Subject: Arc welding robot with its own power source

Hello,

We build welding equipment and sell it from a catalogue to small fabrication shops. They keep asking for a six-axis arc welding robot, delivered with torch and power source, that their own fitters can look after. We expect to sell 1,500 a year.

It must carry 6 kg and reach 1.42 m from the swivel axis to the wrist centre. It serves tables on both sides, so it should swivel at least 150° each way. No axis may be slower than 140°/s, and the last three must reach 260°/s. It should repeat to ±0.1 mm. The torch cable, 20 mm thick over its fittings, must not catch on clamps or work. If the torch is hit, the robot must stop, and the torch must return to its taught point.

The power source gives 350 A at 60% duty from three-phase 400 V. It must fit a bay 450 mm wide, 900 deep and 750 high, and either handle must bear all of it, 600 N. Arm and source together may weigh 240 kg. Expect spatter, grinding dust and air at 40 °C.

These interfaces are fixed:
- Cell frame: four M16 on a 290 mm square, and two 16 mm dowels at opposite corners, 150 and 112 mm from the centre.
- Tools: 55 mm spigot, 45 mm bore, six M4 and a 4 mm pin on a 70 mm circle.
- Our control cabinet: two size 10B connectors.
- Our wire feeder: 5 kg, four M6 on 100 x 74 mm. It should ride on the arm.

Arm and source should cost us no more than 9,000 euros to make. We machine and assemble, and buy our castings. Tooling may cost 100,000 euros in all, and two people with one hoist do the assembly.

Regards

The designer's answer:

**Holding 6 kg at full stretch**

I begin with the reach. The shoulder axis stands 140 mm in front of the swivel axis and 430 above the floor, and the upper arm is 580 long. The forearm's axis runs 190 above the elbow, with the wrist centre 675 in front of it, so elbow to wrist is √(675² + 190²) = 701 mm. Together that is 140 + 580 + 701 = 1,421 mm.

Next come the moments, with the arm stretched level and the load's centre 100 mm ahead of the flange. I estimate 25 kg of upper arm at 0.29 m from the shoulder, 19 kg of elbow and feeder at 0.65, 8 kg of forearm at 1.0, 4 kg of wrist and torch at 1.35, and the 6 kg at 1.52. That gives 42 kg m x 9.81 = 413 N m. A 7.2 N m motor through 102.17:1 at 80% gives 588 N m, and the reducer bears 585. The elbow needs about 132 N m and has 205.

The swivel lifts nothing, but it must accelerate about 52 kg m². Its peak of 1,220 N m gives 23 rad/s², so it reaches 259°/s in about 0.2 s, rotor inertia aside.

I consider a parallel link that moves the elbow's drive down to the shoulder. It would take 6.8 kg off the elbow and save 6.8 x 9.81 x 0.58 = 39 N m, less than a tenth of the shoulder's load. It would cost extra joints and limit how far the arm leans back. I therefore keep the elbow's drive in the elbow. The reducers of swivel, shoulder and elbow are bought cycloidal units, whose own bearings carry the arm.

**Getting cables through joints that turn**

A torch cable strapped outside the forearm swings wide when the forearm rolls, which is what the customer wants to avoid. I lead it through the middle instead. The roll reducer has a 56 mm bore. A guard tube keeps 40 mm of this for the torch cable, and the wrist motors' leads lie between the tube and a sleeve of 53 mm bore. At the rear these leads are two flat cables in a clock spring of 3.6 turns, which takes the roll of ±150°. The wrist and tool flange are also 40 mm hollow. The narrowest place is the 22 mm bore of the collision sensor.

The swivel has the same problem, with seven motor and encoder cables. A motor in line with the reducer would block the bore, so it stands 90 mm behind the axis and drives a hollow reducer through a pinion of 27 teeth and a gear of 93. Between two clamps each cable has about 1.0 to 1.2 m of free length, laid in loops under the deck. At 170° this is at most about 170° of twist a metre, and I buy cable rated for 180. The tightest moving bends are laid at 60 mm, eight diameters of the thicker cables.

From turret to elbow the cables run in a 32 mm conduit, partly inside the upper arm.

**Drives for the last three axes**

Motors behind the elbow would need nested shafts, and these would fill the passage I have just opened. Two 40 mm servos fit in the forearm instead and drive the wrist by belts. For the flange roll, I can put the gearbox before the belt or after it. Before the belt, the peak of 16 N m, divided by the bevel pair's 46/28, is 9.7 N m on a pulley of 14.3 mm radius: 680 N in a 9 mm belt. With the 50:1 gearbox in the wrist's trunnion, the belt needs only about 17 N for that peak, with the gearing at 80%.

With the load's centre 100 mm ahead of the flange, the wrist bend holds 59 N x 0.24 m = 14 N m, and about 3 more for wrist and torch. It has 22, and the forearm roll has 48. The flange roll is rated at 5 N m, so a 6 kg tool may sit 85 mm off its axis and no more.

**A torch that may be hit**

A rigid mount would bend the neck, and a shear pin would need a spare and a new setting. I use a spring that presses three V-grooves onto three balls, which locates the torch in all six directions. With 444 N on a 49 mm ball circle it gives way at 444 x 0.01225 = 5.4 N m over two balls and at 10.9 over one. A switch in each groove opens the stop circuit. A stainless tube, 16 x 1.5, protects the copper neck. At 10.9 N m it would see 48 MPa if it carried everything alone.

**Sand for the arm, two moulds for the source**

Ten of the arm's castings are aluminium. Even at 20,000 euros each, ten dies would cost twice the whole tooling budget, so everything is sand cast and then milled at the seats. Turret and lower arm are ductile iron, which is more than twice as stiff as aluminium at the same outside size, and the base is grey iron. From the elbow outward the castings are A356, since each kilogram there loads the shoulder. Motor plates are laser-cut, and shafts, flanges and sensor pieces are turned. Motors, reducers, belts, bearings and the bevel pair are bought.

The power source is a folded steel case. Laid out on one level at this width and with the same gaps, its units would need two more rows, 144 and 150 mm deep. The case would grow from 680 to 974 mm, too much for the 900 mm bay. Transformer, choke and heat sinks therefore stand on the floor tray, and mains filter, capacitors and controls on a shelf above. Only the front bezel and the handles are moulded, because their shapes would take many folded pieces.

**Putting it together and looking after it**

The swivel reducer is bolted under the turret, and both go into the base on the hoist. The shoulder's drive, upper arm, elbow, forearm and wrist follow in that order. Three M10 eye bolts lift the arm. The harness goes in with the rear roll cover off and the forearm's guard tube drawn out, so that the wrist's plugs can pass. Most grease ports take standard taper plugs, belts are tightened by sliding the motor plates, and each axis is set to zero with a gauge.

**Check against the brief**

- Reach: met, 1,421 mm. Payload: met for holding torque at full stretch, within the 85 mm limit at the flange.
- Swivel: met, ±170°; the lug meets its buffer at 170.7°.
- Speed: met by motor speed and ratio. The slowest axis is the shoulder at 160°/s, and the last three reach 294, 294 and 427.
- Repeatability: to be tested. Play in the swivel gears is 0.16 mm at 69.75 mm radius. Divided by 32.54, it is 0.10 mm in all at the wrist.
- Torch cable: 20 mm passes the 22 mm bore. It lies open behind the elbow and in the forearm's fork, so whether it ever catches there is to be tested.
- Collision: the switches open the stop circuit. The return to the taught point is to be tested.
- Source, 350 A at 60%: to be tested. The torch misses it on long seams: it is cooled only by its gas and is meant to bear 350 A for short seams only. Before release the whole torch in front of the collision sensor, holder included, must give way to a heavier gas-cooled one, rated for 350 A at 60%; what its extra weight asks of the wrist and the collision spring has to be worked out. The model still has the lighter torch.
- Bay: met by the source itself, 384 wide, 788 deep over the cable gland, 658 high. Whether its plugs and leads fit in the remaining depth is to be tested.
- Handles at 600 N: to be tested.
- Mass: met by estimate, 205 kg.
- Spatter, dust and 40 °C: the arm's covers are bedded in gasket and its gear rooms sealed, but the source draws shop air through open slots, and the model has no dust filter. One must be added, and the cooling at 40 °C worked out with it; to be tested.
- Frame, tool, cabinet and feeder interfaces: met. The base has four 18 mm holes for M16 on a 290 mm square and two 16 mm dowel holes at 150 and 112 mm; the flange has a 55 mm spigot, a 45 mm bore, and six M4 and a 4 mm pin hole on 70 mm. There are two size 10B connectors, and four M6 on 100 x 74 mm on the elbow.
- Volume and assembly by two people: the processes suit 1,500 a year; the assembly is to be tried, and so is upkeep by a shop's own fitters.
- Cost and tooling: not costed. Sand castings, laser-cut plates, stock drives and only two injection moulds serve them. Parts and hours have yet to be priced against the 9,000 euros, and patterns, moulds and fixtures against the 100,000.

Some weak spots stay open. The conduit bends tightly when the arm leans far forward, so conduit and cables are wearing parts there. Its radius at 155° has still to be worked out; under 56 mm, 7.5 diameters of the thicker cables, the loop must be longer. The swivel harness works close to its twist limit and needs a life test. The cut edges of the source's panels have only paint over them, and those of its galvanised shelf are bare and must get zinc paint.

design.py (build123d, millimetres) builds the pieces and their assembly, and ends with product, the parts list, where each made piece names the folder of its shop programs. Its other words: bodies: what moves as one, the first standing still; joins: how the copies of a body hold; joints: a tree, each at 0 in the pose drawn; stops: copies that meet at the end of a range; couples: gears, screws, belts and cables; springs: their two ends; cables: drawn only; order: each copy with the way it comes from, and how far; show: about six seconds of the product at work; stands: false if it is held, hung or bolted down; mounted: what a wall, door or bench holds; bends: pressed aside as the other moves; yearly: how many are made in a year; spec: the ratings, loads, sizes and flows of such a product; drives: what moves each axis; tools: tool points with their payload. Part 1 of 6:

FILE: design.py
"""Six-axis hollow-wrist arc welding robot, 1.42 m and 6 kg, with torch and 350 A power source."""
import math
from functools import cache, partial
from typing import NamedTuple

from build123d import *


# ---------------------------------------------------------------- axes
J2_OUT, J2_HIGH = 140, 430  # shoulder axis, from the swivel axis and the floor
ARM_LENGTH = 580  # shoulder to elbow
J4_HIGH, J5_OUT = 190, 675  # forearm axis above the elbow, wrist centre in front of it
FLANGE_OUT = 140  # wrist centre to the tool flange
J2_POSE, J3_POSE, J5_POSE = -42, -2, 46  # forward from the upright arm, the square forearm and the straight wrist

J2_RANGE, J3_RANGE, OVERRUN = (-90, 155), (-80, 80), 2  # the buffers are met so far beyond the controller's limits

# Each link is drawn in its own frame: x forward, y to the left, z up.
FLOOR = Location()
SHOULDER = Pos(J2_OUT, 0, J2_HIGH) * Rot(0, J2_POSE, 0)
ELBOW = SHOULDER * Pos(0, 0, ARM_LENGTH) * Rot(0, J3_POSE, 0)
WRIST = ELBOW * Pos(J5_OUT, 0, J4_HIGH) * Rot(0, J5_POSE, 0)
X, Y, Z = Vector(1, 0, 0), Vector(0, 1, 0), Vector(0, 0, 1)
UP = (Align.CENTER, Align.CENTER, Align.MIN)
CUT = Mode.SUBTRACT

# ---------------------------------------------------------------- holes and screws
PITCH = {2.5: 0.45, 3: 0.5, 4: 0.7, 5: 0.8, 6: 1, 8: 1.25, 10: 1.5, 12: 1.75}
TAP_DRILL = {2.5: 2.05, 3: 2.5, 4: 3.3, 5: 4.2, 6: 5, 8: 6.8, 10: 8.5, 12: 10.2}
CLEARANCE = {2.5: 2.9, 2.9: 3.3, 3: 3.4, 4: 4.5, 4.2: 4.8, 5: 5.5, 6: 6.6, 8: 9, 10: 11}
COUNTERBORE = {3: 6.5, 4: 8, 5: 10, 6: 11, 8: 14.5, 10: 18}
CAP_HEAD = {2.5: (4.5, 2), 3: (5.5, 2.5), 4: (7, 3), 5: (8.5, 4), 6: (10, 5), 8: (13, 6), 10: (16, 8)}  # ISO 4762: head, key
BUTTON_HEAD = {3: (5.7, 1.65, 2), 4: (7.6, 2.2, 2.5), 5: (9.5, 2.75, 3), 6: (10.5, 3.3, 4)}  # ISO 7380: head, height, key
TAPER_PLUG = {8: (1, 8), 10: (1, 8), 12: (1.5, 10)}  # DIN 906: pitch, length
LEAD_IN = 0.5  # chamfer at the mouth of each seat
SLOT_PLAY = 1  # of a dowel along its slot
BEARING_PRESS, BEARING_SLIDE, BEARING_FLOAT = 0.01, 0.02, 0.5  # a thin ball bearing is tight on its shaft (k5) and slides in its housing (H7), with room behind it
ZERO_PIN, SMALL_ZERO_PIN = 6, 4  # each axis is homed by a gauge pin through two reamed holes that line up at its zero


class Holes(NamedTuple):
    """Like holes: their mouths, the way that these look, and sizes. kind: drill (through), blind, ream, flat (a counterbore), tap, tap through, recess, seat (a fit)."""

    points: list
    way: Vector
    d: float
    depth: float
    kind: str = "drill"
    fine: float = 0  # the pitch of a fine thread


class Screws(NamedTuple):
    """Like screws: where their heads bear, the way that the heads look, and how much they clamp."""

    points: list
    way: Vector
    size: float
    length: float
    grip: float
    head: str = "ISO4762"

    def moved(self, by):
        return [Vector(p) + self.way * by for p in self.points]

    def clear(self):
        return Holes(self.points, self.way, CLEARANCE[self.size], self.grip)

    def clear_from_behind(self):
        return Holes(self.moved(-self.grip), -self.way, CLEARANCE[self.size], self.grip)

    def sunk(self, depth):
        return Holes(self.moved(depth), self.way, COUNTERBORE[self.size], depth, "flat")

    def tapped(self, through=0):
        depth = through or self.length - self.grip + 2 * PITCH[self.size]
        return Holes(self.moved(-self.grip), self.way, self.size, depth, "tap through" if through else "tap")


def grease_port(points, way, d, deep, passage=0):
    """The short fine thread in which a DIN 906 plug seats by its taper, and the plain passage under it."""
    pitch, long = TAPER_PLUG[d]
    return Holes(points, way, d, long + 3, "tap", pitch), Holes(points, way, passage or d - pitch, deep, "blind")


class Dowel(NamedTuple):
    """A pin across a joint: where it leaves the piece that it is pressed into, and the way that it points. A diamond pin is relieved toward the joint's other locator."""

    at: Vector
    way: Vector
    d: float
    length: float
    relieved: Vector | None = None

    def tight(self):
        return Holes([self.at], self.way, self.d - 0.02, self.length / 2 + 0.5, "ream")

    def loose(self):
        return Holes([self.at], -self.way, self.d + 0.02, self.length / 2 + 1, "ream")


def facing(at, way):
    """The plane at a point that looks this way; its x is the link's x, or y where it looks along x."""
    way = Vector(way)
    return Plane(Vector(at), x_dir=Y if abs(way.X) > 0.99 else (X - way * way.X).normalized(), z_dir=way)


def level(z):
    return Plane.XY.offset(z)


def side(y):
    """Sketch plane with x and z as its coordinates."""
    return Plane.XZ.offset(-y)


def station(x):
    """Sketch plane with y and z as its coordinates."""
    return Plane.YZ.offset(x)


def polar(r, angle):
    return r * math.cos(math.radians(angle)), r * math.sin(math.radians(angle))


def around(plane, centre, pcd, angles):
    return [plane.from_local_coords(Vector(*centre) + Vector(*polar(pcd / 2, a))) for a in angles]


def evenly(count, first=0):
    return [first + k * 360 / count for k in range(count)]


def corners(u0, u1, v0, v1):
    return [(u0, v0), (u1, v0), (u1, v1), (u0, v1)]


def outline(plane, points, radius=0, inset=0):
    """A polygon, given anticlockwise, drawn in by inset and with round corners."""
    points, drawn = [Vector(*p) for p in points], []
    for before, here, after in zip(points[-1:] + points[:-1], points, points[1:] + points[:1]):
        a, b = Z.cross(here - before).normalized(), Z.cross(after - here).normalized()
        drawn.append(here + (a + b) * (inset / (1 + a.dot(b))))
    shape = Face(Wire.make_polygon(drawn))
    return plane * (shape.fillet_2d(radius, shape.vertices()) if radius else shape)


def barrel(at, way, d, length, mode=Mode.ADD):
    with Locations(facing(at, way)):
        Cylinder(d / 2, length, align=UP, mode=mode)


def block(x0, x1, y0, y1, z0, z1, mode=Mode.ADD):
    with Locations(((x0 + x1) / 2, (y0 + y1) / 2, (z0 + z1) / 2)):
        Box(abs(x1 - x0), abs(y1 - y0), abs(z1 - z0), mode=mode)


def turned(profile, at=(0, 0, 0), way=Z, mode=Mode.ADD):
    """Revolves a half section of (diameter, height) corners."""
    plane = facing(at, way)
    revolve(Face(Wire.make_polygon([plane.from_local_coords((d / 2, 0, h)) for d, h in profile])), Axis(plane.origin, plane.z_dir), mode=mode)


def grooved(d, root, start, wide):
    """The corners of a groove in a half section."""
    return [(d, start), (root, start), (root, start + wide), (d, start + wide)]


def dowel_slot(plane, wide, deep):
    """It fits its dowel across the plane's x, and leaves it free along it."""
    with BuildSketch(plane) as slot:
        SlotCenterToCenter(SLOT_PLAY, wide)
    extrude(slot.sketch, deep, mode=CUT)


def creases(part, least=20):
    """The edges at which two faces meet at more than this angle."""
    normals = {}
    for face in part.faces():
        for edge in face.edges():
            normals.setdefault(edge, []).append(face.normal_at(edge @ 0.5))
    return ShapeList(edge for edge, (first, *others) in normals.items() if others and first.get_angle(others[0]) > least)


def machine(*sets):
    """Cuts sets of holes. A blind thread has its tap drill's depth below it, and a seat its lead-in."""
    for points, way, d, depth, kind, fine in sets:
        if kind == "seat":
            for p in points:
                turned([(0, 0), (d + 2 * LEAD_IN, 0), (d, -LEAD_IN), (d, -depth), (0, -depth)], p, way, CUT)
            continue
        if kind in ("blind", "ream"):
            for p in points:
                turned([(0, 0), (d, 0), (d, -depth), (0, -depth - 0.3 * d)], p, way, CUT)
            continue
        with Locations(*[facing(p, -way) for p in points]):
            Cylinder(d / 2, depth, align=UP, mode=CUT)
            if kind == "tap":
                Cylinder((d - fine if fine else TAP_DRILL[d]) / 2, depth + 2 * (fine or PITCH[d]), align=UP, mode=CUT)


# ---------------------------------------------------------------- drives, all bought
class Servo(NamedTuple):
    """AC servo motor with brake and absolute encoder."""

    flange: float
    plate: float
    body: float
    length: float
    pilot: float
    pilot_high: float
    pcd: float
    screw: float
    shaft: float
    shaft_long: float
    key: float


J1_SERVO = Servo(100, 10, 100, 172, 95, 3, 115, 8, 19, 55, 6)
J2_SERVO = Servo(130, 12, 120, 168, 110, 6, 145, 8, 22, 55, 8)
J3_SERVO = Servo(80, 8, 80, 134, 70, 3, 90, 6, 19, 35, 6)
J4_SERVO = Servo(60, 7, 54, 100, 50, 3, 70, 4, 14, 30, 0)
WRIST_SERVO = Servo(40, 5, 40, 90, 30, 2.5, 46, 4, 8, 25, 0)
DRAW_BOLT = (6, 35)  # draws a reducer's input gear onto the end of its motor's shaft
PILOT_CORD, PILOT_STEP = 1.5, (2, 1.15)  # O-ring on the pilot of a motor that closes a grease room; width and depth of its step


def motor_seat(s, at, way, depth):
    """The step for the O-ring, and under it the seat of the pilot."""
    wide, deep = PILOT_STEP
    return Holes([at], way, s.pilot + 2 * wide, deep, "recess"), Holes([Vector(at) - way * deep], way, s.pilot + 0.04, depth - deep, "seat")


class Cycloidal(NamedTuple):
    """Two-stage cycloidal reducer; heights count from the seat of its flange toward the output."""

    flange: float
    flange_high: float
    pcd: float
    screws: int
    screw: float
    body: float
    pilot_deep: float
    output: float
    output_high: float
    bore: float


J1_RV = Cycloidal(222, 24, 204, 8, 8, 180, 14, 150, 70, 54)  # hollow
J2_RV = Cycloidal(184, 22, 168, 16, 8, 150, 20, 125, 50, 24)
J3_RV = Cycloidal(134, 22, 123, 16, 5, 110, 16, 94, 50, 18)
J1_REDUCTION, J2_REDUCTION, J3_REDUCTION = 32.54, 102.17, 107.66
J4_REDUCTION, J5_REDUCTION, J6_REDUCTION = 50, 80, 50  # strain wave
MODULE, J1_PINION_TEETH, J1_WHEEL_TEETH = 1.5, 27, 93

# ---------------------------------------------------------------- base
BASE_D, BASE_UNDER, BASE_TOP, BASE_WALL = 290, 6, 166, 7
FOOT_HIGH, ANCHOR = 22, 145  # four M16 anchors on a square of 290
FOOT_PLAN = [(42, 120), (118, 62), (180, 112), (180, 148), (148, 180), (44, 153)]
RIB_PLAN = [(42, 120), (84, 100), (84, 146), (152, 165), (147, 179), (44, 152)]
RIB_SIDE = [(30, 10), (162, 10), (144, 22), (106, 56), (64, 136), (30, 136)]
PAD_AT, PAD_WIDE, PAD_OUT, PAD_HIGH = 54, 26, 168, 44  # locating pads, faced in one set-up with the feet
FOOT_DOWELS = Holes([(s * 150, s * 112, 0) for s in (-1, 1)], -Z, 16, 14, "seat")  # 16 H7, for a round and a diamond pin in the cell's frame
BOX_BACK, BOX_HALF, BOX_TOP = -267, 114, 140  # connector box
DECK_UNDER, DECK_TOP, J1_OUTPUT_Z = 44, 66, 62
J1_SEAT_Z = J1_OUTPUT_Z + J1_RV.output_high
J1_TUBE_D, J1_TUBE_BORE, J1_TUBE_TOP = 50, 44, 198
J1_TUBE_MOUTH = 3  # radius of the edge over which the cables slide in
PLATE_THICK = 5
LID_X = -229
LID_PLAN, LID_SEAT, LID_TOP = corners(LID_X - 33, LID_X + 33, -100, 100), BOX_TOP + 2, 171
STOP_PIN_AT, STOP_PIN, STOP_PIN_DEEP = Vector(-174, 0, BOX_TOP), (20, 60), 35  # soft steel: in a crash at full speed it bends, and is renewed
STOP_PIN_PRESS = 0.02  # a light fit, as the grey iron round it is brittle
STOP_RIB, J1_BUFFER = corners(-195, -140, -26, 26), (36, 25)  # the pin stands in a solid rib and wears a polyurethane sleeve
J1_ZERO_Z = 156
DRAIN_WAY, DRAIN_Z, DRAIN_RING = Vector(*polar(1, 100)), 53.5, (8, 1.5)  # old grease leaves at the reducer's lowest point
DRAIN_PORT, DRAIN_MOUTH = DRAIN_WAY * 68 + Z * J1_OUTPUT_Z, DRAIN_WAY * 146 + Z * DRAIN_Z
DECK_RING, DECK_STEP = (58, 2.5), 1.9  # O-ring under the reducer, and the depth of its step
BOX_WALL_X, GRIP_THICK, GRIP_Z = -151, 12, 25  # the fixed end of the harness is gripped on the box's inner wall
LUG_THICK, LOCK_WASHER = 1, 0.7  # of an earth terminal and its toothed washer
EARTH_BOSS, EARTH_FACE = Vector(BOX_WALL_X - 5, 60, 80), 2  # spot-faced so deep and kept free of paint

J1_OUTPUT_SCREWS = Screws(around(level(DECK_UNDER), (0, 0), 118, evenly(9, 0)), -Z, 10, 35, J1_OUTPUT_Z - DECK_UNDER)
PLATE_SCREWS = Screws([(BOX_BACK - PLATE_THICK, y, z) for y in (-104, 104) for z in (16, 73, 130)], -X, 5, 12, PLATE_THICK, "ISO7380")
BOTTOM_THICK, BOTTOM_PCD, BOTTOM_EARS = 1.5, 280, (0, 90, 157, 203, 270)
BOTTOM_SCREWS = Screws(around(level(BASE_UNDER - BOTTOM_THICK), (0, 0), BOTTOM_PCD, BOTTOM_EARS), -Z, 4, 8, BOTTOM_THICK, "ISO7380")
LID_SCREWS = Screws([(LID_X, y, LID_SEAT + 20) for y in (-89, 89)], Z, 5, 30, 20)
BASE_EARTH = Screws([EARTH_BOSS + X * (EARTH_FACE - LUG_THICK - LOCK_WASHER)], -X, 6, 10, LUG_THICK + LOCK_WASHER)
GRIP_SCREWS = Screws([(BOX_WALL_X - GRIP_THICK, y, GRIP_Z + 5) for y in (-56, 56)], -X, 4, 18, GRIP_THICK)
BOX_WALL_CUTS = [BASE_EARTH.tapped(), GRIP_SCREWS.tapped()]
DRAIN_CUTS = [*grease_port([DRAIN_MOUTH], DRAIN_WAY, 12, 77), Holes([DRAIN_PORT], Z, 6, J1_OUTPUT_Z - DRAIN_Z, "blind")]
BASE_DRAINS = Holes(around(level(59), (0, 0), 224, evenly(4, 45)), Z, 8.5, 10)
TUBE_SEAT = Holes([(0, 0, DECK_UNDER)], -Z, J1_TUBE_D, J1_OUTPUT_Z - DECK_UNDER, "seat")
BASE_CUTS = [
    BASE_DRAINS,
    FOOT_DOWELS,
    Holes([(0, 0, DECK_TOP)], Z, J1_RV.output + 0.04, DECK_TOP - J1_OUTPUT_Z, "seat"),
    Holes([(0, 0, J1_OUTPUT_Z)], Z, DECK_RING[0] + 2 * DECK_RING[1], DECK_STEP, "recess"),
    TUBE_SEAT,
    J1_OUTPUT_SCREWS.clear(),
    Holes([(x * ANCHOR, y * ANCHOR, 0) for x in (-1, 1) for y in (-1, 1)], -Z, 18, FOOT_HIGH),
    Holes([(x * ANCHOR, y * ANCHOR, FOOT_HIGH + 6) for x in (-1, 1) for y in (-1, 1)], Z, 32, 8, "flat"),
    *[Holes([(x, s * PAD_OUT, z) for x in (-PAD_AT, PAD_AT) for z in (11, 33)], Y * s, 8, 12, "tap") for s in (-1, 1)],
    PLATE_SCREWS.tapped(),
    BOTTOM_SCREWS.tapped(),
    LID_SCREWS.tapped(),
    Holes([STOP_PIN_AT], Z, STOP_PIN[0] - STOP_PIN_PRESS, STOP_PIN_DEEP, "seat"),
    Holes([(BASE_D / 2 - 2, 0, J1_ZERO_Z)], X, ZERO_PIN, 9, "ream"),
    Holes([EARTH_BOSS], -X, 20, EARTH_FACE, "flat"),
    Holes([DRAIN_PORT], Z, DRAIN_RING[0] + 2 * DRAIN_RING[1], 1.15, "recess"),
    *DRAIN_CUTS,
    *BOX_WALL_CUTS,
]


@cache
def base_foot():
    with BuildPart() as foot:
        loft([outline(level(0), RIB_PLAN, 4), outline(level(140), RIB_PLAN, 3, 2.5)], ruled=True)
        extrude(outline(side(200), RIB_SIDE, 6), 120, dir=-Y, mode=Mode.INTERSECT)
        loft([outline(level(0), FOOT_PLAN, 8), outline(level(FOOT_HIGH - 2), FOOT_PLAN, 8, 0.6), outline(level(FOOT_HIGH), FOOT_PLAN, 7, 2.5)], ruled=True)
        pad = corners(PAD_AT - PAD_WIDE / 2, PAD_AT + PAD_WIDE / 2, 135, PAD_OUT)
        extrude(outline(side(135), corners(pad[0][0], pad[1][0], 0, PAD_HIGH), 3), PAD_OUT - 135, dir=Y)
    return foot.part


@cache
def base_skin():
    foot, box = base_foot(), corners(BOX_BACK - 10, -60, -BOX_HALF, BOX_HALF)
    with BuildPart() as base:
        loft([outline(level(BASE_UNDER), box), outline(level(BOX_TOP - 4), box, 0, 2.3), outline(level(BOX_TOP), box, 0, 6)], ruled=True)
        split(bisect_by=station(BOX_BACK))
        turned([(0, BASE_UNDER), (BASE_D, BASE_UNDER), (BASE_D - 6, BASE_TOP), (0, BASE_TOP)])
        fillet(base.edges(Select.NEW).filter_by_position(Axis.Z, BASE_UNDER + 1, BASE_TOP), 8)
        extrude(outline(level(BOX_TOP - 4), LID_PLAN, 8, -1), 6)  # seat of the battery lid
        barrel(DRAIN_MOUTH, -DRAIN_WAY, 22, 6)
        for half in (foot, foot.mirror(Plane.YZ)):
            add([half, half.mirror(Plane.XZ)])
    return base.part


@cache
def base_room():
    inside = BASE_D - 6 - 2 * BASE_WALL
    with BuildPart() as room:
        turned([(0, DECK_TOP), (166, DECK_TOP), (182, 59), (inside - 12, 59), (inside, 65), (inside, BASE_TOP), (0, BASE_TOP)])  # well of the reducer
        turned([(0, 0), (inside, 0), (inside, 43), (inside - 12, 49), (160, 49), (148, DECK_UNDER), (0, DECK_UNDER)])  # under the deck
        extrude(outline(station(BOX_BACK), corners(-96, 96, 20, 124), 8), 20)  # mouth of the connector box
        extrude(outline(station(BOX_BACK + 16), corners(-105, 105, 13, 132), 8), BOX_WALL_X - BOX_BACK - 16)
        extrude(outline(station(-160), corners(-47, 47, 14, 42), 8), 50)  # way for the harness
        extrude(outline(level(115), corners(LID_X - 22, LID_X + 22, -76, 76), 8), LID_SEAT - 115)  # way to the battery
        extrude(outline(level(94), STOP_RIB, 8), BOX_TOP - 94, mode=CUT)
        barrel(EARTH_BOSS, X, 18, 6, CUT)
        barrel(DRAIN_MOUTH, -DRAIN_WAY, 21, 70, CUT)
        barrel((BASE_D / 2, 0, J1_ZERO_Z), -X, 16, 17, CUT)
    return room.part


def make_base():
    with BuildPart() as base:
        add(base_skin())
        add(base_room(), mode=CUT)
        machine(*BASE_CUTS)
    return base.part


def bottom_cover_outline():
    """It closes the room under the deck; its ears lie between the feet."""
    with BuildSketch() as cover:
        Circle(BASE_D / 2 - BASE_WALL - 4.5)
        with Locations(*[Location(polar(BOTTOM_PCD / 2, a), a) for a in BOTTOM_EARS]):
            with Locations((-6, 0)):
                RectangleRounded(22, 16, 4)
            Circle(CLEARANCE[BOTTOM_SCREWS.size] / 2, mode=CUT)
    return cover.face()


def make_bottom_cover():
    with BuildPart() as cover:
        extrude(bottom_cover_outline(), BOTTOM_THICK, dir=Z)
    return cover.part


COVER_WALL = 4
BOARD_SIZE, BOARD_THICK, BOARD_HOLES, BOARD_PLUG = (40, 120), 1.6, (-54, 54), 43
CELL_X, CELL_PEG = 9.2, (6, 23.25)  # two holders for AA cells, each with two pegs
BOARD_SCREWS = Screws([(LID_X, y, LID_SEAT + 2 - BOARD_THICK) for y in BOARD_HOLES], -Z, 3, 8, BOARD_THICK)
LID_CUTS = [LID_SCREWS.clear_from_behind(), LID_SCREWS.sunk(LID_TOP - LID_SEAT - LID_SCREWS.grip), BOARD_SCREWS.tapped()]


@cache
def battery_lid_blank():
    with BuildPart() as lid:
        loft([outline(level(LID_SEAT), LID_PLAN, 8), outline(level(LID_TOP - 3), LID_PLAN, 8, 1), outline(level(LID_TOP), LID_PLAN, 6, 3.5)], ruled=True)
        room = corners(LID_X - 28, LID_X + 28, -81, 81)
        loft([outline(level(LID_SEAT), room, 5), outline(level(LID_TOP - COVER_WALL), room, 5, 1)], ruled=True, mode=CUT)
        for x, y, _ in BOARD_SCREWS.points:
            turned([(0, LID_SEAT + 2), (9, LID_SEAT + 2), (11, LID_TOP - 2), (0, LID_TOP - 2)], (x, y, 0))
    return lid.part


def make_battery_lid():
    with BuildPart() as lid:
        add(battery_lid_blank())
        machine(*LID_CUTS)
    return lid.part


# ---------------------------------------------------------------- turret
DISC_D, DISC_UNDER, DISC_TOP = 320, 170, 184
DRUM_D, DRUM_TOP, TURRET_WALL = 296, 282, 7
TAIL_BACK, TAIL_FRONT, TAIL_HALF, HOOD_SEAT = -211, 26, 72, 290
HAUNCH_FRONT, HAUNCH_HALF = 116, 65  # a haunch ties the hood's seat to the pedestal, and takes the shoulder's moment off the drum's thin roof
GEAR_ROOM_TOP, DECK_OF_GEARS, PINION_ROOM, PINION_FLOOR, J1_MOTOR_Z = 177, 196, 52, 146, 207
J1_MOTOR_X = -MODULE * (J1_PINION_TEETH + J1_WHEEL_TEETH) / 2
EAR_D, RV_SEAT_Y, J2_MOTOR_Y = 200, -52, -4
SIDE_BOX = [(-104, 187), (20, 187), (54, 200), (92, 227), (110, 272), (76, 298), (-40, 310), (-62, 290), (-104, 286)]
SIDE_BOX_SEAT, SIDE_BOX_OUT = -125, -190
J2_AXIS = (J2_OUT, J2_HIGH)
EYE_BOLTS = [(-96, s * 96, HOOD_SEAT) for s in (-1, 1)]
EAR_EYE_BOLT = Vector(J2_OUT, -28, J2_HIGH + EAR_D / 2 + 2)  # with the other two it spans the centre of mass
J1_STOP_LUG, J1_LUG_UNDER = corners(147, 193, -10, 10), 144  # meets the buffer at 170.7 degrees
J1_LUG_HEAD = [(136, -46), (193, -13), (193, 13), (136, 46)]  # spreads its load over the disc and the drum
J2_BUFFER, J2_LUGS = (30, 12), [(-72, -91, 108), (74, -97, 160)]  # the middles of the faces of the lower arm's rear and front lug
J2_ZERO = (-46, 98)  # on the upright arm
TAIL_PAD, BRACKET_THICK = (-176, 228), 4  # takes a bracket for the welding cable
HARNESS_CLAMP_HIGH = 10
HARNESS_PCD, HARNESS_ANGLES = 32, evenly(7, -60)  # of the cables in the guard tube
HARNESS_SEATS = [polar(HARNESS_PCD / 2, a) for a in HARNESS_ANGLES]
J2_LEAD_HOLE, J2_LEAD_HOLE_D = (10, 104, DRUM_TOP), 32  # passes the motor's plugs

J1_CASE_SCREWS = Screws(around(level(J1_SEAT_Z - J1_RV.flange_high), (0, 0), J1_RV.pcd, evenly(J1_RV.screws, 22.5)), -Z, 8, 40, J1_RV.flange_high)
J1_MOTOR_SCREWS = Screws(around(level(J1_MOTOR_Z + J1_SERVO.plate), (J1_MOTOR_X, 0), J1_SERVO.pcd, evenly(4, 45)), Z, 8, 22, J1_SERVO.plate)
J2_CASE_SCREWS = Screws(around(side(RV_SEAT_Y - J2_RV.flange_high), J2_AXIS, J2_RV.pcd, evenly(J2_RV.screws, 11.25)), -Y, 8, 35, J2_RV.flange_high)
J2_MOTOR_SCREWS = Screws(around(side(J2_MOTOR_Y + J2_SERVO.plate), J2_AXIS, J2_SERVO.pcd, evenly(4, 45)), Y, 8, 22, J2_SERVO.plate)
HOOD_SCREWS = Screws([(x, y, HOOD_SEAT + 6) for x in (-135, -12) for y in (-75, 75)], Z, 5, 14, 6)
SIDE_BOX_SCREWS = Screws([(x, SIDE_BOX_SEAT - 18, z) for x, z in ((-94, 197), (18, 197), (84, 235), (-94, 277))], -Y, 5, 25, 18)
HARNESS_CLAMP_SCREWS = Screws([(-8, y, DECK_OF_GEARS + HARNESS_CLAMP_HIGH) for y in (-36, 36)], Z, 4, 16, HARNESS_CLAMP_HIGH)
J1_PLUGS, J1_PASSAGES = grease_port([(-14, y, DECK_OF_GEARS) for y in (-47, 47)], Z, 10, DECK_OF_GEARS - GEAR_ROOM_TOP)
TAIL_DRAINS = Holes([(-182, y, DISC_TOP + 15) for y in (-42, 42)], Z, 8.5, 7)
J2_PLUGS, J2_PASSAGES = zip(*[grease_port([Vector(J2_OUT, J2_MOTOR_Y - 24, J2_HIGH) + way * EAR_D / 2], way, 10, 32) for way in (X.rotate(Axis.Y, -67.5), X)])
TAIL_SCREWS = Screws([(TAIL_PAD[0] + u, -TAIL_HALF - 5 - BRACKET_THICK, TAIL_PAD[1] + 12) for u in (-16, 16)], -Y, 5, 10, BRACKET_THICK, "ISO7380")


def buffer_seat(lug, angle):
    """Where a buffer stands on the turret, for a lug to meet it at this angle of the shoulder."""
    way = (X * -math.copysign(1, lug[0])).rotate(Axis.Y, angle)
    return facing(Vector(lug).rotate(Axis.Y, angle) + Vector(J2_OUT, 0, J2_HIGH) - way * J2_BUFFER[1], way)


J2_BUFFER_SEATS = [buffer_seat(lug, limit + math.copysign(OVERRUN, limit)) for lug, limit in zip(J2_LUGS, J2_RANGE)]
J2_BUFFER_THREADS = [Holes([seat.origin], seat.z_dir, 8, 12, "tap") for seat in J2_BUFFER_SEATS]
J2_STEP, J2_PILOT = motor_seat(J2_SERVO, (J2_OUT, J2_MOTOR_Y, J2_HIGH), Y, 18)
TURRET_CUTS = [
    Holes([(0, 0, J1_SEAT_Z)], -Z, J1_RV.body + 0.04, J1_RV.pilot_deep + 1, "seat"),
    Holes([(0, 0, GEAR_ROOM_TOP)], -Z, 72, 8, "seat"),  # oil seal
    J1_CASE_SCREWS.tapped(),
    *motor_seat(J1_SERVO, (J1_MOTOR_X, 0, J1_MOTOR_Z), Z, 4),
    J1_MOTOR_SCREWS.tapped(),
    Holes([(J2_OUT, RV_SEAT_Y, J2_HIGH)], -Y, J2_RV.body + 0.04, J2_RV.pilot_deep + 1, "seat"),
    J2_CASE_SCREWS.tapped(),
    J2_STEP,
    J2_PILOT,
    J2_MOTOR_SCREWS.tapped(),
    HOOD_SCREWS.tapped(),
    SIDE_BOX_SCREWS.tapped(),
    Holes(EYE_BOLTS, Z, 10, 20, "tap"),
    Holes([EAR_EYE_BOLT + Z * 2], Z, 30, 2, "flat"),
    Holes([EAR_EYE_BOLT], Z, 10, 19, "tap"),
    Holes([J2_LEAD_HOLE], Z, J2_LEAD_HOLE_D, TURRET_WALL + 1, "recess"),
    J1_PLUGS,
    J1_PASSAGES,
    TAIL_DRAINS,
    HARNESS_CLAMP_SCREWS.tapped(),
    TAIL_SCREWS.tapped(),
    *J2_PLUGS,
    *J2_PASSAGES,
    *J2_BUFFER_THREADS,
    Holes([(J1_STOP_LUG[1][0], 0, J1_ZERO_Z)], X, ZERO_PIN, 46.6, "ream"),
    Holes([(J2_OUT + J2_ZERO[0], RV_SEAT_Y + 2, J2_HIGH + J2_ZERO[1])], -Y, ZERO_PIN, 25, "ream"),
]
PEDESTAL = [(196, 30, 132, -66, 66), (270, 26, 168, -62, 56), (330, 32, 202, -54, 28), (400, 46, 230, -50, -8)]  # height, back, front, sides


def pedestal_sections(inset):
    return [outline(level(z), corners(x0, x1, y0, y1), 16 - inset, inset) for z, x0, x1, y0, y1 in PEDESTAL]


@cache
def turret_skin():
    drum = [(0, DISC_TOP - 2), (DRUM_D, DISC_TOP - 2), (DRUM_D - 4, DRUM_TOP - 6), (DRUM_D - 16, DRUM_TOP), (0, DRUM_TOP)]
    with BuildPart() as pedestal:
        turned(drum)
        loft(pedestal_sections(0))
        fillet(pedestal.edges(Select.NEW), 8)
    with BuildPart() as turret:
        turned(drum)
        extrude(outline(level(DISC_TOP + 8), corners(TAIL_BACK, TAIL_FRONT, -TAIL_HALF, TAIL_HALF), 6), HOOD_SEAT - DISC_TOP - 8)
        fillet(turret.edges(Select.NEW), 5)
        add(pedestal.part)
        extrude(outline(side(0), [(TAIL_FRONT, DRUM_TOP), (HAUNCH_FRONT, DRUM_TOP), (TAIL_FRONT, HOOD_SEAT)]), HAUNCH_HALF, both=True)
        split(bisect_by=side(SIDE_BOX_SEAT + 3), keep=Keep.BOTTOM)
        turned([(0, J1_SEAT_Z), (226, J1_SEAT_Z), (226, J1_SEAT_Z + 10), (198, J1_SEAT_Z + 16), (196, DISC_UNDER - 5), (206, DISC_UNDER), (DISC_D, DISC_UNDER), (DISC_D, DISC_TOP - 3), (DISC_D - 6, DISC_TOP), (0, DISC_TOP)])
        for p in J1_CASE_SCREWS.moved(-J1_CASE_SCREWS.grip):
            barrel(p, Z, 20, 27)
        barrel((J1_MOTOR_X, 0, J1_SEAT_Z), Z, PINION_ROOM + 2 * TURRET_WALL, DISC_UNDER - J1_SEAT_Z)
        extrude(outline(side(-TAIL_HALF + 1), corners(TAIL_PAD[0] - 22, TAIL_PAD[0] + 22, TAIL_PAD[1] - 22, TAIL_PAD[1] + 22), 5), 6, dir=-Y)
        extrude(outline(side(SIDE_BOX_SEAT), SIDE_BOX, 8), 39, dir=Y)  # seat of the side box
        barrel((J2_OUT, RV_SEAT_Y + 2, J2_HIGH), -Y, EAR_D + 4, 20, CUT)  # room for the reducer and the motor
        barrel((J2_OUT, J2_MOTOR_Y - 3, J2_HIGH), Y, EAR_D - 12, 60, CUT)
        turned([(0, 0), (EAR_D - 6, 0), (EAR_D, 3), (EAR_D, 39), (EAR_D - 12, 45), (0, 45)], (J2_OUT, RV_SEAT_Y, J2_HIGH), Y)
        with BuildSketch(side(J2_MOTOR_Y)), Locations(J2_AXIS):  # pad of the motor
            RectangleRounded(J2_SERVO.flange, J2_SERVO.flange, 12)
        extrude(amount=3)
        extrude(outline(side(-42), [(28, 275), (70, 275), (70, 470), (50, 470), (37, 420)], 5), 12, dir=Y)  # webs behind the ear
        extrude(outline(side(44), [(28, 275), (120, 275), (120, 330), (70, 352), (70, 424), (37, 416)], 8), 12, dir=Y)
        for p in [*HOOD_SCREWS.moved(-HOOD_SCREWS.grip), *EYE_BOLTS]:
            barrel(p, -Z, 32 if p in EYE_BOLTS else 20, 14)
        barrel(EAR_EYE_BOLT + Z * 2, -Z, 28, 8)
        barrel((J2_OUT + J2_ZERO[0], RV_SEAT_Y + 2, J2_HIGH + J2_ZERO[1]), Y, 22, 24)
        extrude(outline(level(J1_LUG_UNDER), J1_STOP_LUG, 3), DISC_UNDER - J1_LUG_UNDER)
        extrude(outline(level(DISC_UNDER), J1_LUG_HEAD, 3), 26)
        rear, front = J2_BUFFER_SEATS
        loft([outline(level(DRUM_TOP - 4), corners(0, 66, -110, -71), 6), outline(rear, corners(-20, 22, -18, 18), 6)], ruled=True)
        block(32, 46, -76, -50, DRUM_TOP - 4, rear.origin.Z - 10)
        barrel(front.origin, -front.z_dir, J2_BUFFER[0] + 4, 36)
    return turret.part


@cache
def turret_room():
    inside = DRUM_D - 4 - 2 * TURRET_WALL
    with BuildPart() as room:
        turned([(0, DECK_OF_GEARS), (116, DECK_OF_GEARS), (140, 188), (176, 186), (200, DISC_TOP - 4), (inside - 8, DISC_TOP - 4), (inside, DISC_TOP), (inside, DRUM_TOP - 12), (inside - 10, DRUM_TOP - TURRET_WALL), (0, DRUM_TOP - TURRET_WALL)])
        split(bisect_by=side(SIDE_BOX_SEAT + 14), keep=Keep.BOTTOM)
        extrude(outline(level(DISC_TOP + 15), corners(TAIL_BACK + TURRET_WALL, -100, -64, 64), 6), 78)
        extrude(outline(level(260), corners(-196, 14, -56, 56), 8), HOOD_SEAT - 260)  # opening under the hood
        extrude(outline(side(SIDE_BOX_SEAT), [(-74, 204), (6, 204), (70, 240), (70, 282), (-36, 292), (-74, 270)], 8), 32, dir=Y)  # window to the side box
        loft(pedestal_sections(8))
        barrel((J2_OUT, RV_SEAT_Y - 10, J2_HIGH), Y, EAR_D + 2, 120, CUT)
        extrude(outline(level(170), corners(J1_MOTOR_X - 53, J1_MOTOR_X + 53, -53, 53), 10), J1_MOTOR_Z - 170, mode=CUT)  # pad of the motor
        for p in [*HOOD_SCREWS.moved(-HOOD_SCREWS.grip), *EYE_BOLTS]:
            barrel(p, -Z, 28 if p in EYE_BOLTS else 16, 34 if p in EYE_BOLTS else 20, CUT)
        turned([(0, J1_SEAT_Z), (J1_RV.body - 6, J1_SEAT_Z), (J1_RV.body - 6, GEAR_ROOM_TOP - 6), (J1_RV.body - 18, GEAR_ROOM_TOP), (56, GEAR_ROOM_TOP), (56, 200), (0, 200)])  # gear room
        barrel((J1_MOTOR_X, 0, PINION_FLOOR), Z, PINION_ROOM, J1_MOTOR_Z - PINION_FLOOR)
        turned([(0, 0), (J2_RV.body - 6, 0), (J2_RV.body - 6, 26), (J2_RV.body - 14, 30), (100, 30), (100, 48), (0, 48)], (J2_OUT, RV_SEAT_Y, J2_HIGH), Y)  # grease room
    return room.part


def make_turret():
    with BuildPart() as turret:
        add(turret_skin())
        add(turret_room(), mode=CUT)
        machine(*TURRET_CUTS)
    return turret.part


HOOD_SLOPE, HOOD_RIDGE = 11, (-150, 396)  # the roof rises from its rear edge
HOOD_STEP, HOOD_STEP_HIGH = 68, 4
HOOD_CUTS = [HOOD_SCREWS.clear_from_behind(), HOOD_SCREWS.sunk(2)]


def hood_sections(inset):
    roof = Plane((HOOD_RIDGE[0], 0, HOOD_RIDGE[1]), x_dir=(polar(1, HOOD_SLOPE)[0], 0, polar(1, HOOD_SLOPE)[1]), z_dir=(-polar(1, HOOD_SLOPE)[1], 0, polar(1, HOOD_SLOPE)[0]))
    return roof, [
        outline(level(HOOD_SEAT), corners(-207, 24, -67, 67), 10 - inset, inset * 1.1),
        outline(roof.offset(-24 - inset / 2), corners(-18, 170, -64, 64), 10 - inset, inset * 1.1),
        outline(roof.offset(-inset), corners(0, 146, -47, 47), 8 - inset / 2, inset * 0.6),
    ]


@cache
def hood_blank():
    roof, sections = hood_sections(0)
    with BuildPart() as hood:
        loft(sections, ruled=True)
        step = corners(HOOD_STEP, 146, -47, 47)
        loft([outline(roof.offset(-2), step, 8, 0.5), outline(roof.offset(HOOD_STEP_HIGH), step, 6, 4.5)], ruled=True)
        for x, y, _ in HOOD_SCREWS.points:  # ears
            ear = corners(x - 9, x + 9, min(y * 0.76, y * 1.11), max(y * 0.76, y * 1.11))
            loft([outline(level(HOOD_SEAT), ear, 7), outline(level(HOOD_SEAT + 8), ear, 7, 0.3)], ruled=True)
        loft(hood_sections(COVER_WALL)[1], ruled=True, mode=CUT)
    return hood.part


def make_hood():
    with BuildPart() as hood:
        add(hood_blank())
        machine(*HOOD_CUTS)
    return hood.part


CONDUIT_D, BUSH_D, BUSH_WALL = 32, 38, 11  # the conduit, and the hole and the wall that its bush snaps into
CONDUIT_DEEP, BUSH_THROAT = 12, 30  # the conduit goes in to a shoulder, and so locks the barbs
BUSH_RIB = (31, 3, 2)  # bore, height and lead-in of the rib that catches in a corrugation
SIDE_BOX_MOUTH, MOUTH_LEAN = Vector(92, -158, 289), 37
MOUTH_WAY = Z.rotate(Axis.Y, MOUTH_LEAN)
BRACKET_SCREWS = Screws([(x, SIDE_BOX_OUT - BRACKET_THICK, 276) for x in (44, 76)], -Y, 5, 10, BRACKET_THICK, "ISO7380")
SIDE_BOX_CUTS = [
    SIDE_BOX_SCREWS.clear_from_behind(),
    SIDE_BOX_SCREWS.sunk(SIDE_BOX_SEAT - SIDE_BOX_OUT - SIDE_BOX_SCREWS.grip),
    Holes([SIDE_BOX_MOUTH], MOUTH_WAY, BUSH_D, BUSH_WALL + 3, "recess"),
    BRACKET_SCREWS.tapped(through=COVER_WALL + 3),
]


@cache
def side_box_blank():
    with BuildPart() as box:
        loft([outline(side(y), SIDE_BOX, 5 - i / 2, i) for y, i in ((SIDE_BOX_SEAT, 0), (SIDE_BOX_OUT + 3, 1.5), (SIDE_BOX_OUT, 4))], ruled=True)
        loft([outline(side(y), SIDE_BOX, 3, i) for y, i in ((SIDE_BOX_SEAT, COVER_WALL + 0.5), (SIDE_BOX_OUT + COVER_WALL, COVER_WALL + 2))], ruled=True, mode=CUT)
        for x, _, z in SIDE_BOX_SCREWS.points:
            barrel((x, SIDE_BOX_SEAT, z), -Y, 16, SIDE_BOX_SEAT - SIDE_BOX_OUT - 3)
        barrel(SIDE_BOX_MOUTH, -MOUTH_WAY, BUSH_D + 8, BUSH_WALL)
        for x, _, z in BRACKET_SCREWS.points:
            barrel((x, SIDE_BOX_OUT + 1, z), Y, 12, COVER_WALL + 2)
    return box.part


def make_side_box():
    with BuildPart() as box:
        add(side_box_blank())
        machine(*SIDE_BOX_CUTS)
    return box.part


# ---------------------------------------------------------------- lower arm
ARM_IN, ARM_OUT, ARM_PARTING, ARM_WALL = -72, -141, -100, 7
ARM_FOOT_R, ARM_HEAD_R, ARM_HALF = 87, 68, 51
ARM_FLANK = [(63, 110), (ARM_HALF + 2, 200), (ARM_HALF, 300), (ARM_HALF + 1, 400), (57, 490)]  # half width, height
RECESS_FLOOR = -121
RV_OUTPUT_Y = RV_SEAT_Y - J2_RV.output_high
CLAMP_PLATES, CLAMP_SIZE, CLAMP_THICK = (142, 384), (68, 58), 2.5
J3_PIN_OUT, J3_PIN, J3_PIN_DEEP, J3_BUFFER = 87, (16, 40), 21, (28, 19)  # a stop pin in a polyurethane sleeve, between two lugs of the elbow
J3_PIN_AT, J3_ZERO = Vector(0, ARM_IN, ARM_LENGTH - J3_PIN_OUT), polar(77, 135)


def clusters(centre, pcd, size, length, grip, spread):
    """Three groups of screws, as the reducer's output has them between its cranks."""
    angles = [group + a for group in evenly(3, 90) for a in spread]
    return Screws(around(side(RV_OUTPUT_Y - grip), centre, pcd, angles), -Y, size, length, grip)


FOUR = (-25.5, -8.5, 8.5, 25.5)
J2_OUTPUT_SCREWS = [clusters((0, 0), 106, 8, 25, 10, FOUR), clusters((0, 0), 68, 10, 25, 8, (0,))]
J3_OUTPUT_SCREWS = [clusters((0, ARM_LENGTH), 80, 6, 22, 12, FOUR), clusters((0, ARM_LENGTH), 50, 8, 22, 10, (0,))]
CLAMP_SCREWS = Screws([(x, ARM_OUT - CLAMP_THICK, at + z) for at in CLAMP_PLATES for x in (-27, 27) for z in (-23, 23)], -Y, 4, 10, CLAMP_THICK, "ISO7380")
ARM_MOUNTS = Holes([(x, ARM_IN, z) for z in CLAMP_PLATES for x in (-14, 14)], Y, 8, ARM_WALL, "tap through")  # for the welding cable's brackets
ARM_CUTS = [
    ARM_MOUNTS,
    *[cut for z, rv in ((0, J2_RV), (ARM_LENGTH, J3_RV)) for cut in (
        Holes([(0, ARM_IN, z)], Y, rv.flange + 10, 12, "recess"),
        Holes([(0, ARM_IN - 12, z)], Y, rv.body + 4, ARM_IN - 12 - RV_OUTPUT_Y - 3, "recess"),
        Holes([(0, RV_OUTPUT_Y + 3, z)], Y, rv.output + 0.04, 3, "seat"))],
    *[cut for s in J2_OUTPUT_SCREWS + J3_OUTPUT_SCREWS for cut in (s.clear_from_behind(), s.sunk(RV_OUTPUT_Y - s.grip - RECESS_FLOOR))],
    CLAMP_SCREWS.tapped(through=ARM_WALL + 1),
    Holes([J3_PIN_AT], Y, J3_PIN[0] - 0.04, J3_PIN_DEEP, "seat"),
    Holes([(J2_ZERO[0], ARM_IN, J2_ZERO[1])], Y, ZERO_PIN, 10, "ream"),
    Holes([(J3_ZERO[0], ARM_PARTING - 12, ARM_LENGTH + J3_ZERO[1])], -Y, ZERO_PIN, 27, "ream"),
]

def arm_outline(y, inset):
    foot, head = polar(ARM_FOOT_R - inset, 17), polar(ARM_HEAD_R - inset, -9)
    head = (head[0], head[1] + ARM_LENGTH)
    flank = [foot, *[(w - inset, z) for w, z in ARM_FLANK], head]
    with BuildSketch() as shape:
        with BuildLine():
            Spline(flank, tangents=[polar(1, 107), polar(1, 81)])
            ThreePointArc(head, (0, ARM_LENGTH + ARM_HEAD_R - inset), (-head[0], head[1]))
            Spline([(-w, z) for w, z in flank], tangents=[polar(1, 73), polar(1, 99)])
            ThreePointArc((-foot[0], foot[1]), (0, inset - ARM_FOOT_R), foot)
        make_face()
    return side(y) * shape.face()


def teardrop(plane, a, ra, b, rb):
    """Two circles and their tangents."""
    a, b = Vector(*a), Vector(*b)
    way = math.degrees(math.atan2((b - a).Y, (b - a).X))
    lean = math.degrees(math.acos((ra - rb) / (b - a).length))
    on = lambda centre, r, angle: centre + Vector(*polar(r, way + angle))
    edges = [Edge.make_three_point_arc(on(a, ra, lean), on(a, ra, 180), on(a, ra, -lean)), Edge.make_line(on(a, ra, -lean), on(b, rb, -lean)),
             Edge.make_three_point_arc(on(b, rb, -lean), on(b, rb, 0), on(b, rb, lean)), Edge.make_line(on(b, rb, lean), on(a, ra, lean))]
    return plane * Face(Wire(edges))


@cache
def lower_arm_skin():
    with BuildPart() as arm:
        loft([arm_outline(y, i) for y, i in ((ARM_IN, 6), (ARM_IN - 6, 1), (ARM_PARTING, 0), (ARM_OUT + 14, 1.5), (ARM_OUT + 4, 6), (ARM_OUT, 12))], ruled=True)
        for z, r, tip, tip_r in ((0, 66, 80, 28), (ARM_LENGTH, 50, 450, 29)):  # recesses for the screws and the conduit
            loft([teardrop(side(ARM_OUT - 1), (0, z), r + 2, (0, tip), tip_r + 2), teardrop(side(RECESS_FLOOR), (0, z), r - 2, (0, tip), tip_r - 2)], ruled=True, mode=CUT)
        fillet(arm.edges().filter_by_position(Axis.Y, RECESS_FLOOR - 0.1, RECESS_FLOOR + 0.1).filter_by(Plane.XZ), 2)
        for (x, y, z), half in zip(J2_LUGS, (18, 28)):
            lug = corners(*sorted((math.copysign(45, x), x)), z - half, z + half)
            loft([outline(side(at), lug, 6, i) for at, i in ((y + 14, 0.6), (y, 0), (y - 17, 0.6))], ruled=True)
        barrel((-54, ARM_IN - 1, 294), -Y, 18, 9)  # boss on the rear edge
        turned([(0, ARM_IN - 14), (22, ARM_IN - 14), (26, ARM_PARTING), (22, ARM_PARTING - 12), (0, ARM_PARTING - 12)], (J3_ZERO[0], 0, ARM_LENGTH + J3_ZERO[1]), Y)
    return arm.part


@cache
def lower_arm_room():
    with BuildPart() as room:
        loft([arm_outline(y, i) for y, i in ((ARM_IN - ARM_WALL, 12), (ARM_IN - ARM_WALL - 5, 8), (ARM_OUT + 16, 8), (ARM_OUT + ARM_WALL + 1, 14))], ruled=True)
        block(-100, 100, -150, -60, 104, 502, Mode.INTERSECT)
        extrude(outline(station(-22), [(-133, 55), (-103, 76), (-103, 86), (-86, 100), (-86, 112), (-133, 112)], 3), 44)  # ramp for the conduit
        extrude(outline(side(RECESS_FLOOR - 3), [(-30, 470), (30, 470), (38, 526), (-38, 526)], 6), 19, dir=Y)
        for z in CLAMP_PLATES:  # windows under the clamp plates
            extrude(outline(side(ARM_OUT), corners(-24, 24, z - 14, z + 14), 6), 12, dir=Y)
        barrel(J3_PIN_AT, -Y, 2 * J3_PIN[0], J3_PIN_DEEP + 4, CUT)
    return room.part


def make_lower_arm():
    with BuildPart() as arm:
        add(lower_arm_skin())
        add(lower_arm_room(), mode=CUT)
        machine(*ARM_CUTS)
    return arm.part


# ---------------------------------------------------------------- elbow housing
J3_BARREL_D, J3_MOTOR_Y, ELBOW_WALL, NECK_FAR = 140, -16, 7, 20
SHELF_BACK, SHELF_HALF, SHELF_TOP, SHELF_THICK = -108, 48, 87, 13
NECK = [(10, 20), (52, -48), (186, 104), (186, 170), (82, 170), (80, 104), (56, 80), (10, 80)]
J4_BARREL_D, J4_TAIL_D = 138, 124
J4_BACK, J4_STEP, J4_FRONT = 76, 114, 194
J4_SEAT_X, J4_WALL_X = 170, 158
J4_AXIS = (0, J4_HIGH)
J4_MOTOR_ANGLE, J4_BELT_TEETH, J4_PULLEYS, J4_BELT_X = -22, 133, (80, 42), 93
THIN_BEARING, J4_BEARING_X = (60, 78, 10), J4_STEP - 4  # 6812
JOURNAL = THIN_BEARING[0] + BEARING_PRESS
J3_LUG_UNDER = J3_BUFFER[0] / 2 - polar(J3_PIN_OUT, J3_RANGE[1] + OVERRUN)[0]
RIB_TOP = 281  # milled for the pointer
ELBOW_BOX = [(54, 93), (230, 93), (246, 166), (238, 218), (62, 218)]
ELBOW_BOX_FACE = [(112, 100), (220, 100), (232, 160), (226, 170), (92, 170)]
ELBOW_BOX_SEAT, ELBOW_BOX_OUT = -80, -122
ELBOW_BOX_MOUTH = Vector(158, ELBOW_BOX_OUT, 140)


def belt_centres(teeth, pulleys, pitch):
    """The distance between two pulleys at which a belt of so many teeth is taut."""
    r1, r2 = (n * pitch / (2 * math.pi) for n in pulleys)
    c = teeth * pitch / 2
    for _ in range(30):
        a = math.asin((r1 - r2) / c)
        c = (teeth * pitch - r1 * (math.pi + 2 * a) - r2 * (math.pi - 2 * a)) / (2 * math.cos(a))
    return c


J4_CENTRES = belt_centres(J4_BELT_TEETH, J4_PULLEYS, 3)
J4_DRIVE = Plane((J4_BACK, 0, J4_HIGH), x_dir=(0, *polar(1, J4_MOTOR_ANGLE)), z_dir=X)  # its x runs to the motor
J4_MOTOR = J4_DRIVE.from_local_coords((J4_CENTRES, 0))
J4_PLATE_THICK = 5

J3_CASE_SCREWS = Screws(around(side(RV_SEAT_Y - J3_RV.flange_high), (0, 0), J3_RV.pcd, evenly(J3_RV.screws, 11.25)), -Y, 5, 35, J3_RV.flange_high)
J3_MOTOR_SCREWS = Screws(around(side(J3_MOTOR_Y + J3_SERVO.plate), (0, 0), J3_SERVO.pcd, evenly(4, 45)), Y, 6, 18, J3_SERVO.plate)
J4_CASE_SCREWS = Screws(around(station(J4_WALL_X), J4_AXIS, 96, evenly(12, 15)), -X, 5, 22, J4_SEAT_X - J4_WALL_X)
J4_COVER_SCREWS = Screws(around(J4_DRIVE.offset(-16), (0, 0), 114, (82, 142, 232, 292)), -X, 4, 25, 16)
J4_PLATE_SCREWS = Screws([J4_DRIVE.from_local_coords((J4_CENTRES + u, v, -J4_PLATE_THICK)) for u in (-20, 20) for v in (-37, 37)], -X, 4, 14, J4_PLATE_THICK)
J4_MOTOR_SCREWS = Screws(around(J4_DRIVE.offset(-J4_PLATE_THICK - J4_SERVO.plate), (J4_CENTRES, 0), J4_SERVO.pcd, evenly(4, 45)), -X, 4, 12, J4_SERVO.plate)
ELBOW_BOX_SCREWS = Screws([(x, ELBOW_BOX_SEAT - 14, z) for x, z in ((98, 186), (212, 182), (84, 102), (209, 108))], -Y, 5, 20, 14)
POINTER_THICK = 5
POINTER_SCREWS = Screws([(x, 0, RIB_TOP + POINTER_THICK) for x in (168, 184)], Z, 4, 12, POINTER_THICK, "ISO7380")
POINTER_DOWELS = [Dowel(Vector(x, y, RIB_TOP), Z, 3, 8) for x, y in ((165, -6), (187, 6))]
J3_PLUGS, J3_PASSAGES = zip(*[grease_port([way * J3_BARREL_D / 2 + Y * (RV_SEAT_Y + 20.5)], way, 8, 22) for way in (X.rotate(Axis.Y, 157.5), -Z)])
KEY_WAY = Vector(0, *polar(1, 150))
PULLEY_KEY_HOLE = Holes([Vector(J4_BELT_X, 0, J4_HIGH) + KEY_WAY * (J4_TAIL_D / 2 + 0.8)], KEY_WAY, 8, 11, "tap through", TAPER_PLUG[8][0])  # way for the key to the pulley's set screw
WRIST_LEADS_AT, WRIST_LEADS_HOLE = (51.5, -15), 20  # radius and angle: inside the belt's loop, so that the belt comes off over the leads, and wide enough for their plugs
J3_LEAD_HOLE = (122, NECK_FAR, 92)
J3_STEP, J3_PILOT = motor_seat(J3_SERVO, (0, J3_MOTOR_Y, 0), Y, 11)
ELBOW_CUTS = [
    Holes([(0, RV_SEAT_Y, 0)], -Y, J3_RV.body + 0.04, J3_RV.pilot_deep + 1, "seat"),
    J3_CASE_SCREWS.tapped(),
    J3_STEP,
    J3_PILOT,
    J3_MOTOR_SCREWS.tapped(),
    Holes([(J4_FRONT, 0, J4_HIGH)], X, 112.04, J4_FRONT - J4_SEAT_X, "seat"),
    J4_CASE_SCREWS.clear_from_behind(),
    Holes([(J4_BEARING_X, 0, J4_HIGH)], -X, THIN_BEARING[1] + BEARING_SLIDE, THIN_BEARING[2] + BEARING_FLOAT, "seat"),  # bearing of the hollow shaft
    Holes(J4_CASE_SCREWS.moved(J4_WALL_X - J4_BACK), -X, 11, J4_STEP + 11 - J4_BACK, "flat"),  # ways for the driver
    Holes([Vector(J4_BACK, *polar(*WRIST_LEADS_AT)) + Z * J4_HIGH], -X, WRIST_LEADS_HOLE, J4_STEP + 14 - J4_BACK, "flat"),
    J4_COVER_SCREWS.tapped(),
    J4_PLATE_SCREWS.tapped(),
    ELBOW_BOX_SCREWS.tapped(through=7),
    POINTER_SCREWS.tapped(),
    *[pin.tight() for pin in POINTER_DOWELS],
    Holes([(x, y, SHELF_TOP) for x in (-92, 8) for y in (-37, 37)], Z, 6, 8, "tap"),  # for a wire feeder
    Holes([J3_LEAD_HOLE], Y, 25, ELBOW_WALL),
    PULLEY_KEY_HOLE,
    Holes([(J3_ZERO[0], 2 - SHELF_HALF, J3_ZERO[1])], -Y, ZERO_PIN, 9, "ream"),
    *J3_PLUGS,
    *J3_PASSAGES,
]


def lobe(x, inset):
    """The belt's bay, from the forearm's axis out to the motor."""
    return outline(J4_DRIVE.offset(x - J4_BACK), corners(20, J4_CENTRES + 36, -43, 43), 16 - inset / 2, inset)


@cache
def elbow_skin():
    with BuildPart() as elbow:
        loft([outline(side(y), NECK, 10, i) for y, i in ((-49, 5), (-44, 0), (NECK_FAR - 5, 0), (NECK_FAR, 5))], ruled=True)
        turned([(0, J4_BACK), (J4_TAIL_D, J4_BACK), (J4_TAIL_D + 2, J4_STEP - 4), (J4_BARREL_D, J4_STEP), (J4_BARREL_D, J4_FRONT - 2), (J4_BARREL_D - 4, J4_FRONT), (0, J4_FRONT)], (0, 0, J4_HIGH), X)
        fillet(elbow.edges(Select.NEW), 4)
        extrude(outline(level(SHELF_TOP), [(SHELF_BACK, -SHELF_HALF), (66, -SHELF_HALF), (66, 8), (28, 8), (28, SHELF_HALF), (SHELF_BACK, SHELF_HALF)], 6), -SHELF_THICK)
        for y in (-SHELF_HALF + 2, -27):  # gussets under the shelf
            extrude(outline(side(y), [(-64, 5), (-20, 52), (-20, 78), (-104, 78), (-104, 68), (-84, 46)], 4), 8, dir=Y)
        barrel((0, J3_MOTOR_Y - 3, 0), Y, 120, 70, CUT)  # room for the motor
        turned([(0, 0), (J3_BARREL_D - 6, 0), (J3_BARREL_D, 3), (J3_BARREL_D, 28), (J3_BARREL_D - 10, 33), (112, 33), (108, J3_MOTOR_Y - RV_SEAT_Y), (0, J3_MOTOR_Y - RV_SEAT_Y)], (0, RV_SEAT_Y, 0), Y)
        for s in (-1, 1):  # stop lugs, outside the reducer's flange
            lug = [(69, J3_LUG_UNDER), (98, J3_LUG_UNDER), (94, J3_LUG_UNDER + 16), (60, J3_LUG_UNDER + 42), (65, J3_LUG_UNDER + 21)]
            extrude(outline(side(ARM_IN + 3), [(s * x, z) for x, z in lug][::s], 2), 31, dir=Y)
            block(s * 58, s * 80, RV_SEAT_Y + 3, RV_SEAT_Y + 22, J3_LUG_UNDER + 1, J3_LUG_UNDER + 26)
        loft([lobe(J4_BACK, 0), lobe(J4_STEP - 4, 0), lobe(J4_STEP + 1, 5)], ruled=True)
        loft([outline(level(240), corners(94, J4_FRONT - 1, -18, 18), 6), outline(level(RIB_TOP), corners(108, J4_FRONT - 2, -13, 13), 5)], ruled=True)
        extrude(outline(side(ELBOW_BOX_SEAT), ELBOW_BOX, 10), 7, dir=Y)  # seat of the cable box
        extrude(outline(side(ELBOW_BOX_SEAT + 5), corners(104, 190, 104, 208), 10), 36, dir=Y)
    return elbow.part


@cache
def elbow_room():
    with BuildPart() as room:
        extrude(outline(side(-42), [(80, 6), (178, 108), (178, 150), (90, 150), (88, 100), (68, 66)], 8), 42 + NECK_FAR - ELBOW_WALL, dir=Y)  # in the neck
        extrude(outline(side(ELBOW_BOX_SEAT), corners(124, 182, 112, 198), 10), 42, dir=Y)  # window to the cable box
        turned([(0, J4_BACK), (J4_TAIL_D, J4_BACK), (J4_TAIL_D, J4_STEP + 10), (0, J4_STEP + 10)], (0, 0, J4_HIGH), X, CUT)
        barrel((J4_WALL_X, 0, J4_HIGH), X, J4_BARREL_D - 2, 40, CUT)
        loft([lobe(J4_BACK, 0), lobe(J4_STEP + 1, 0)], ruled=True, mode=CUT)
        turned([(0, J4_BACK), (104, J4_BACK), (108, J4_BACK + 22), (108, J4_BEARING_X), (72, J4_BEARING_X), (72, J4_STEP + 10), (116, J4_STEP + 10), (122, J4_STEP + 13), (122, J4_WALL_X - 3), (116, J4_WALL_X),
                (84, J4_WALL_X), (84, J4_SEAT_X + 3), (106, J4_SEAT_X + 3), (106, J4_FRONT), (0, J4_FRONT)], (0, 0, J4_HIGH), X)
        extrude(outline(J4_DRIVE, [(10, -41), (78, -31), (J4_CENTRES + 29, -31), (J4_CENTRES + 29, 31), (78, 31), (10, 41)], 10), J4_STEP - 6 - J4_BACK)
        turned([(0, 0), (J3_RV.body - 6, 0), (J3_RV.body - 6, 23), (J3_RV.body - 10, 25), (62, 25), (62, 36), (0, 36)], (0, RV_SEAT_Y, 0), Y)  # grease room
        for p in J3_MOTOR_SCREWS.moved(-J3_MOTOR_SCREWS.grip):  # bosses keep the motor's screws out of the grease
            barrel(p, -Y, 16, 18, CUT)
    return room.part


def make_elbow_housing():
    with BuildPart() as elbow:
        add(elbow_skin())
        add(elbow_room(), mode=CUT)
        machine(*ELBOW_CUTS)
    return elbow.part


BOX_PORTS = Holes([(x, ELBOW_BOX_SEAT - 28, z) for x, z in ((118, 203), (228, 199))], -Y, 8, 18, "tap through")  # an air fitting, and a plugged spare
BOX_WELLS = ELBOW_BOX_SCREWS.sunk(ELBOW_BOX_SEAT - ELBOW_BOX_OUT - ELBOW_BOX_SCREWS.grip)
ELBOW_BOX_CUTS = [
    BOX_PORTS,
    ELBOW_BOX_SCREWS.clear_from_behind(),
    BOX_WELLS._replace(points=BOX_WELLS.points[:2], d=13),  # the upper two are wider
    BOX_WELLS._replace(points=BOX_WELLS.points[2:]),
    Holes([ELBOW_BOX_MOUTH], -Y, BUSH_D, BUSH_WALL + 1, "recess"),
]


def elbow_box_sections(inset):
    return [outline(side(ELBOW_BOX_SEAT), ELBOW_BOX, 10 - inset, inset), outline(side(ELBOW_BOX_SEAT - 10), ELBOW_BOX, 10 - inset, 0.4 + inset * 1.2),
            outline(side(ELBOW_BOX_OUT + inset), ELBOW_BOX_FACE, 4, inset * 0.4)]
